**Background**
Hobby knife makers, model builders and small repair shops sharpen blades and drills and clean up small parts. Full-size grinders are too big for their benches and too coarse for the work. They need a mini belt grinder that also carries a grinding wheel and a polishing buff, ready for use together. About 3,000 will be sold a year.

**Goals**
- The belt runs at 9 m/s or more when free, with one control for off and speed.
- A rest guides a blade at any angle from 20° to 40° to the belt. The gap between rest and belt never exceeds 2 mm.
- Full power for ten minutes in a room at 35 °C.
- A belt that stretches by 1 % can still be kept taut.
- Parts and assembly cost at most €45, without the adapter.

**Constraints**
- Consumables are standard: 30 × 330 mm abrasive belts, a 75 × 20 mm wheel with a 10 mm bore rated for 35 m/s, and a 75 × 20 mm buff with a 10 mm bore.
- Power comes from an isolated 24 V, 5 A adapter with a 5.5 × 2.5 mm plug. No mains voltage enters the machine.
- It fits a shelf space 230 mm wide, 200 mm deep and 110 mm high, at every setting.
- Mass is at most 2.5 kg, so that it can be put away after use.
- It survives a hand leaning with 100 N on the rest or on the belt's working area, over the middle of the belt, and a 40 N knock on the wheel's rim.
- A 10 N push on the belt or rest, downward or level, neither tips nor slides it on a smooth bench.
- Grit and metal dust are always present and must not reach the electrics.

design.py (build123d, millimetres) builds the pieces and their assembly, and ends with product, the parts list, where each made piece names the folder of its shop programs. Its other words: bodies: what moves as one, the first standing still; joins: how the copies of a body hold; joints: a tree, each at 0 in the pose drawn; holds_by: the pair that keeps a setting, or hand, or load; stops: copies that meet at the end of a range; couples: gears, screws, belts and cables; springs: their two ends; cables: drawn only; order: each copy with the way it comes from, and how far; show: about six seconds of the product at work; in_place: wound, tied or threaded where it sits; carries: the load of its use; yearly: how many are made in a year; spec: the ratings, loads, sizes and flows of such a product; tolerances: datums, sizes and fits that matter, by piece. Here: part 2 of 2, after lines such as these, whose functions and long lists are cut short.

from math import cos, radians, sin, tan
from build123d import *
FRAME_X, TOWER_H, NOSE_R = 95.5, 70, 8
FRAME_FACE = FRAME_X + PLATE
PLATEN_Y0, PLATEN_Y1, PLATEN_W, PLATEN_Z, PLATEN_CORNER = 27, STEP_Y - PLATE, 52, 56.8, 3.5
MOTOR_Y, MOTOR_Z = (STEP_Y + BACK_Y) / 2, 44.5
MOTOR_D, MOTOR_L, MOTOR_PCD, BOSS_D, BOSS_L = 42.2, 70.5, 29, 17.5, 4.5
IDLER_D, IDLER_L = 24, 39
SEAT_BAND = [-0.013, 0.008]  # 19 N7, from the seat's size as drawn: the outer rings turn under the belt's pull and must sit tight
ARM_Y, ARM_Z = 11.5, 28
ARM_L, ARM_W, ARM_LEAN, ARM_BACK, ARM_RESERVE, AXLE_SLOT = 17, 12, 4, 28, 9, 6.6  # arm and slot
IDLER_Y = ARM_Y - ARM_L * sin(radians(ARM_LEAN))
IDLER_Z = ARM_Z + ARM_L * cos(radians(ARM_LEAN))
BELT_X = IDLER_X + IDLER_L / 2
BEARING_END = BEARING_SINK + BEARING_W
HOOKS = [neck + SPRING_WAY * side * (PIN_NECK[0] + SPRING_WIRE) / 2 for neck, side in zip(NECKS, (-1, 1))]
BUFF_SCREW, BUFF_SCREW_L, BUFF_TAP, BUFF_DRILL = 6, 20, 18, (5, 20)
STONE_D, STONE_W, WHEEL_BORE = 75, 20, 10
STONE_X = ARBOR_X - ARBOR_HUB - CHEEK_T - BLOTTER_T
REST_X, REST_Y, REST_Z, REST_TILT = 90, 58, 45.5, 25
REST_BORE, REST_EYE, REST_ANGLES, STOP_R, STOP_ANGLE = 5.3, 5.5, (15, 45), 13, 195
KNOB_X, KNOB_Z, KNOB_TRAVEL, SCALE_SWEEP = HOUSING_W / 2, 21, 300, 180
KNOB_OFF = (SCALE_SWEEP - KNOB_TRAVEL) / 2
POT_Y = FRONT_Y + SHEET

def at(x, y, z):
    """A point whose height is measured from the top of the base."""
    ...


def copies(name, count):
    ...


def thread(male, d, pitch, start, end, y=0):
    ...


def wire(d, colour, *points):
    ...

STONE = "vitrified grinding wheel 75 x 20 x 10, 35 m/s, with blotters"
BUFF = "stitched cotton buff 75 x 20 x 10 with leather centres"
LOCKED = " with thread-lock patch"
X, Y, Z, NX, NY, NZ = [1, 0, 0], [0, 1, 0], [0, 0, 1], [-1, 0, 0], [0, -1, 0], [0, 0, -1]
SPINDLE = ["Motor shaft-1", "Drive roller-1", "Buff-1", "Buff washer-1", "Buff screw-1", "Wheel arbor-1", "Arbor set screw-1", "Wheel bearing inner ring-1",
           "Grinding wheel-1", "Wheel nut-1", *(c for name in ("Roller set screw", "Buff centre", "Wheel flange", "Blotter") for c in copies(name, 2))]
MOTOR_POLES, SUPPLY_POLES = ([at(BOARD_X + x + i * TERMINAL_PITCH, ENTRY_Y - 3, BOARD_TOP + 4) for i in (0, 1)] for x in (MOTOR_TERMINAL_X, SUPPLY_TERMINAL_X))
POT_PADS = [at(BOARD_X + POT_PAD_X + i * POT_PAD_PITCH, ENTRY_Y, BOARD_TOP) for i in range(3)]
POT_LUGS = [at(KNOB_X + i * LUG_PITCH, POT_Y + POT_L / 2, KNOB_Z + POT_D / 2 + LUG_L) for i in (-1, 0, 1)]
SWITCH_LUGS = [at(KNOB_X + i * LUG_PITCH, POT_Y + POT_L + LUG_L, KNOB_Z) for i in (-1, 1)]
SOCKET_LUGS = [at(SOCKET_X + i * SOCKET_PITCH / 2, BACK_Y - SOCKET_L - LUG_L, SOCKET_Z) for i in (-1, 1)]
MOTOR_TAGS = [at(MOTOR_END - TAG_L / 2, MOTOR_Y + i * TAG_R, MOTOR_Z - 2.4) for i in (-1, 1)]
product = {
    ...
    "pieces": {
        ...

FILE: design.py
        "Grinding wheel": {"bought": STONE, "finish": "#f58a4a ceramic", "material": "ceramic", "grams": 190},
        "Blotter": {"bought": STONE, "finish": "white paper", "material": "card", "grams": 0.1},
        "Buff": {"bought": BUFF, "finish": "#e6b85c fabric", "material": "fabric", "grams": 25},
        "Buff centre": {"bought": BUFF, "finish": "black leather", "material": "leather", "grams": 0.5},

        "Buff washer": {"bought": "large washer ISO 7093 6.4 x 18", "finish": "zinc steel", "material": "steel", "grams": 3},
        "Buff screw": {"bought": "left-hand flanged button head screw M6 x 20", "finish": "zinc steel", "material": "steel", "grams": 6,
                       "threads": [thread(True, BUFF_SCREW, 1, 0, -BUFF_SCREW_L)]},
        "Spring pin": {"bought": "grooved pin with neck DIN 1469 4 x 10", "finish": "blackened steel", "material": "steel", "grams": 1},
        "Axle washer": {"bought": "ISO7089 M6", "finish": "blackened steel"},
        **{f"{name} {ring} ring": {"bought": size, "finish": "steel"} for ring in ("inner", "outer")
           for name, size in (("Bearing", "BEARING 626-2RS C3"), ("Wheel bearing", "BEARING 6802-2RS C3"))},
        **{name: {"bought": size, "finish": "zinc steel"} for name, size in {
            "Foot screw": "ISO7380 M5x8" + LOCKED, "Frame screw": "ISO7045 M4x10" + LOCKED, "Frame nut": "ISO4032 M4",
            "Motor screw": "ISO7045 M4x8", "Motor washer": "ISO7089 M4", "Motor lock washer": "DIN137 M4",
            "Housing screw": "ISO7045 M4x8" + LOCKED, "Clinch nut": "CLINCH M4", "Standoff": "STANDOFF M3x8", "Board screw": "ISO7045 M3x6" + LOCKED,
            "Socket nut": "ISO4035 M8x1", "Roller set screw": "ISO4026 M4x8" + LOCKED, "Arbor set screw": "ISO4026 M5x5" + LOCKED,
            "Carrier screw": "ISO7380 M3x8" + LOCKED, "Carrier washer": "ISO7089 M3", "Wheel nut": "ISO4032 M10",
            "Arm screw": "ISO7380 M4x12", "Arm nut": "ISO10511 M4", "Axle screw": "ISO4762 M6x55" + LOCKED, "Axle nut": "ISO4032 M6",
            "Rest screw": "ISO4762 M5x12" + LOCKED, "Rest washer": "ISO7089 M5", "Rest nut": "CLINCH M5"}.items()},
    },
    "bodies": {
        "frame": ["Base-1"],
        "spindle": SPINDLE,
        "arm": ["Tension arm-1", "Spring pin-1", "Axle screw-1", "Axle washer-1", "Axle nut-1", "Bearing spacer-1",
                *copies("Axle collar", 2), *copies("Bearing inner ring", 2)],
        "idler": ["Idler roller-1", *copies("Bearing outer ring", 2)],
        "rest": ["Work rest-1"],
        "knob": ["Knob-1", "Potentiometer shaft-1"],
    },
    "joins": [
        # Stand-offs and nuts are self-clinching: they go into seats that were masked from the powder, and the sheet flows into their grooves
        *[[c, "Base-1", "press"] for c in copies("Standoff", 4)],
        *[[c, host, "press"] for c, host in zip(copies("Clinch nut", 6), ["Housing-1"] * 4 + ["End wall-1"] * 2)],
        *[[c, "Belt frame-1", "press"] for c in copies("Rest nut", 2)],
        *[[c, host, "press"] for c, host in zip(copies("Spring pin", 2), ["Tension arm-1", "Belt frame-1"])],
        *[[c, "Idler roller-1", "press"] for c in copies("Bearing outer ring", 2)],
        ["Wheel bearing inner ring-1", "Wheel arbor-1", "press"],
        ["Dial label-1", "Housing-1", "glue"],  # self-adhesive
        ["Key plug-1", "Housing-1", "press"],
        ["Knob-1", "Potentiometer shaft-1", "press"],
    ],
    "joints": [
        # The tops of belt, stone and buff run away from the user, and away from the edge of a blade on the rest
        {"name": "motor", "type": "hinge", "on": "frame", "moves": "spindle", "at": at(FRAME_X, MOTOR_Y, MOTOR_Z), "axis": NX},
        # The arm can go ARM_RESERVE further, to the slot's end, as a belt stretches; its range ends here at the new, taut belt
        {"name": "tension", "type": "hinge", "on": "frame", "moves": "arm", "at": at(FRAME_FACE, ARM_Y, ARM_Z), "axis": X,
         "range": [-ARM_BACK, 0], "holds_by": ["Axle washer-1", "Belt frame-1"]},
        {"name": "idler", "type": "hinge", "on": "arm", "moves": "idler", "at": at(BELT_X, IDLER_Y, IDLER_Z), "axis": NX},
        {"name": "rest", "type": "hinge", "on": "frame", "moves": "rest", "at": at(REST_X, REST_Y, REST_Z), "axis": NX,
         "range": [a - REST_TILT for a in REST_ANGLES], "holds_by": ["Rest washer-1", "Work rest-1"]},
        {"name": "speed", "type": "hinge", "on": "frame", "moves": "knob", "at": at(KNOB_X, POT_Y, KNOB_Z), "axis": Y,
         "range": [KNOB_OFF, KNOB_OFF + KNOB_TRAVEL], "holds_by": ["Potentiometer-1", "Potentiometer shaft-1"]},
    ],
    "stops": [
        {"joint": "tension", "at": -ARM_BACK, "between": ["Axle screw-1", "Belt frame-1"]},
        {"joint": "tension", "at": 0, "between": ["Idler roller-1", "Belt-1"]},
        *[{"joint": "rest", "at": a - REST_TILT, "between": ["Work rest-1", "Rest screw-2"]} for a in REST_ANGLES],
    ],
    "couples": [{"follows": "idler", "drive": "motor", "between": ["Idler roller-1", "Drive roller-1"], "belt": "Belt-1"}],
    "springs": [{"copy": "Tension spring-1", "from": ["arm", at(*HOOKS[0])], "to": ["frame", at(*HOOKS[1])]}],
    "cables": [
        # The wires are connected before the housing goes down; the 60 mm that they need for that is tucked in through its open end
        wire(2, "red", (SOCKET_LUGS[1], NY), (at(58, 122, 16), NY), (at(58, 102, 21), NY), (SWITCH_LUGS[1], NX)),
        wire(2, "red", (SWITCH_LUGS[0], NX), (at(35, 94, 16), NZ), (SUPPLY_POLES[1], Y)),
        wire(2, "black", (SOCKET_LUGS[0], NY), (at(42, 122, 17), NY), (at(22, 104, 14), NY), (at(24, 93, 11), X), (SUPPLY_POLES[0], Y)),
        wire(2, "red", (MOTOR_TAGS[0], NZ), (at(22, 105, 23), NY), (at(25, 90, 7), X), (at(38, 93, 7), X), (MOTOR_POLES[0], Y)),
        wire(2, "black", (MOTOR_TAGS[1], NZ), (at(21, 135, 21), NY), (at(18, 104, 18), NY), (at(24, 90, 4), X), (at(43, 92, 4), X), (MOTOR_POLES[1], Y)),
        *[wire(1.2, "yellow", (lug, Z), (at(lug[0] + 6, 97, 38), Y), (pad, NZ)) for lug, pad in zip(POT_LUGS, POT_PADS)],
    ],
    "order": [
        {"put": ["Base-1"]},
        {"put": copies("Standoff", 4), "from": NZ, "travel": 15},
        {"put": copies("Foot", 4), "from": NZ, "travel": 15},
        {"put": copies("Foot screw", 4), "from": NZ, "travel": 15},
        {"group": "upright", "steps": [{"put": ["Belt frame-1"]}, {"put": [*copies("Rest nut", 2), "Spring pin-2"], "from": X, "travel": 15}]},
        {"put": ["@upright"], "from": Z, "travel": 30},
        {"put": copies("Frame screw", 3), "from": Z, "travel": 15},
        {"put": copies("Frame nut", 3), "from": NZ, "travel": 15},
        {"put": ["Speed board-1"], "from": Z, "travel": 30},
        {"put": copies("Board screw", 4), "from": Z, "travel": 15},
        {"put": ["Motor-1", "Motor shaft-1"], "from": NX, "travel": 40},

        {"put": copies("Motor washer", 2), "from": X, "travel": 15},
        {"put": copies("Motor lock washer", 2), "from": X, "travel": 15},
        {"put": copies("Motor screw", 2), "from": X, "travel": 15},
        {"group": "cover", "steps": [
            {"put": ["Housing-1"]},
            {"put": copies("Clinch nut", 4), "from": Z, "travel": 10},
            {"put": ["Dial label-1"], "from": NY, "travel": 10},
            {"put": ["Potentiometer-1", "Potentiometer shaft-1"], "from": Y, "travel": 20},
            {"put": ["Potentiometer nut-1"], "from": NY, "travel": 20},
            {"put": ["Knob-1"], "from": NY, "travel": 20},
            {"put": ["DC socket-1"], "from": Y, "travel": 25},
            {"put": ["Socket nut-1"], "from": NY, "travel": 20}]},
        {"put": ["@cover"], "path": [[0, 0, 3], [-45, 0, 0], [0, 0, 80]]},
        {"group": "arbor", "steps": [
            {"put": ["Wheel arbor-1"]},
            {"put": ["Wheel bearing outer ring-1", "Wheel bearing inner ring-1"], "from": X, "travel": 25},
            {"put": ["Arbor set screw-1"], "from": Z, "travel": 10},
            {"put": ["Bearing carrier-1"], "from": X, "travel": 25}]},
        {"group": "wall", "steps": [
            {"put": ["End wall-1"]},
            {"put": ["Clinch nut-5", "Clinch nut-6"], "from": Z, "travel": 10},
            {"put": ["@arbor"], "from": X, "travel": 50},
            {"put": copies("Carrier washer", 3), "from": NX, "travel": 10},
            {"put": copies("Carrier screw", 3), "from": NX, "travel": 15}]},
        {"put": ["@wall"], "from": NX, "travel": 30},
        {"put": copies("Housing screw", 6), "from": NZ, "travel": 15},
        {"put": ["Key plug-1"], "from": Z, "travel": 15},
        {"put": ["Drive roller-1"], "from": X, "travel": 30},
        {"put": copies("Roller set screw", 2), "from": Z, "travel": 15},
        {"group": "lever", "steps": [{"put": ["Tension arm-1"]}, {"put": ["Spring pin-1"], "from": X, "travel": 15}]},
        {"put": ["@lever"], "from": X, "travel": 15},
        {"put": ["Arm screw-1"], "from": NX, "travel": 15},
        {"put": ["Arm nut-1"], "from": X, "travel": 15},
        {"group": "idler", "steps": [
            {"put": ["Idler roller-1"]},
            {"put": ["Bearing outer ring-1", "Bearing inner ring-1"], "from": NX, "travel": 15},
            {"put": ["Bearing spacer-1"], "from": X, "travel": 40},
            {"put": ["Bearing outer ring-2", "Bearing inner ring-2"], "from": X, "travel": 15},
            {"put": ["Axle collar-2"], "from": X, "travel": 10},
            {"put": ["Axle screw-1"], "from": X, "travel": 60},
            {"put": ["Axle collar-1"], "from": NX, "travel": 20}]},
        {"put": ["@idler"], "from": X, "travel": 30},
        {"put": ["Axle washer-1"], "from": NX, "travel": 15},
        {"put": ["Axle nut-1"], "from": NX, "travel": 15},
        {"put": ["Tension spring-1"], "from": X, "travel": 20},
        {"put": ["Belt-1"], "in_place": "threaded"},  # slack, over the roller's rim, with the arm pushed back
        {"put": copies("Rest spacer", 2), "from": NX, "travel": 10},
        {"put": ["Work rest-1"], "from": NX, "travel": 10},
        {"put": copies("Rest washer", 2), "from": NX, "travel": 10},
        {"put": copies("Rest screw", 2), "from": NX, "travel": 20},
        {"put": ["Wheel flange-1"], "from": NX, "travel": 40},
        {"put": ["Grinding wheel-1", *copies("Blotter", 2)], "from": NX, "travel": 40},
        {"put": ["Wheel flange-2"], "from": NX, "travel": 20},
        {"put": ["Wheel nut-1"], "from": NX, "travel": 15},
        {"put": ["Buff-1", *copies("Buff centre", 2)], "from": X, "travel": 30},
        {"put": ["Buff washer-1"], "from": X, "travel": 10},
        {"put": ["Buff screw-1"], "from": X, "travel": 25},
    ],

    "show": [
        {"move": {"speed": KNOB_OFF}, "seconds": 0.3},
        {"move": {"rest": 15}, "seconds": 0.6},
        {"move": {"rest": 0}, "seconds": 0.6},
        {"move": {"speed": 0}, "seconds": 0.3},
        {"move": {"speed": SCALE_SWEEP, "motor": 360}, "seconds": 1.2},
        {"move": {"motor": 2160}, "seconds": 2.2, "steady": True},
        {"move": {"speed": KNOB_OFF, "motor": 2520}, "seconds": 1},
    ],
    "carries": [{"on": ["Work rest-1"], "newtons": 100}],
    "tolerances": {"Idler roller": {"features": [{"at": [0, 0, z], "size": SEAT_BAND} for z in (BEARING_END / 2, IDLER_L - BEARING_END / 2)]}},
    "spec": {
        "volts": 24, "watts": 96, "mates": [["Belt frame-1", f"holes {MOTOR_PCD}"]],
        "loads": [
            {"joint": "motor", "newton_metres": 0.12},
            {"on": "Idler roller-1", "newtons": 50, "way": Y, "at": at(BELT_X, IDLER_Y, IDLER_Z)},  # belt pull
            {"on": "Drive roller-1", "newtons": 50, "way": NY, "at": at(BELT_X, MOTOR_Y, MOTOR_Z)},
            {"on": "Belt frame-1", "newtons": 100, "way": NZ, "at": at(BELT_X, 70, PLATEN_Z)},  # a hand leans on the platen or the rest
            {"on": "Work rest-1", "newtons": 100, "way": NZ, "at": at(BELT_X, 42, 67)},
            {"on": "Grinding wheel-1", "newtons": 40, "way": NZ, "at": at(STONE_X - STONE_W / 2, MOTOR_Y, MOTOR_Z + STONE_D / 2)},  # a knock; about 12 N stalls it
        ],
    },
}
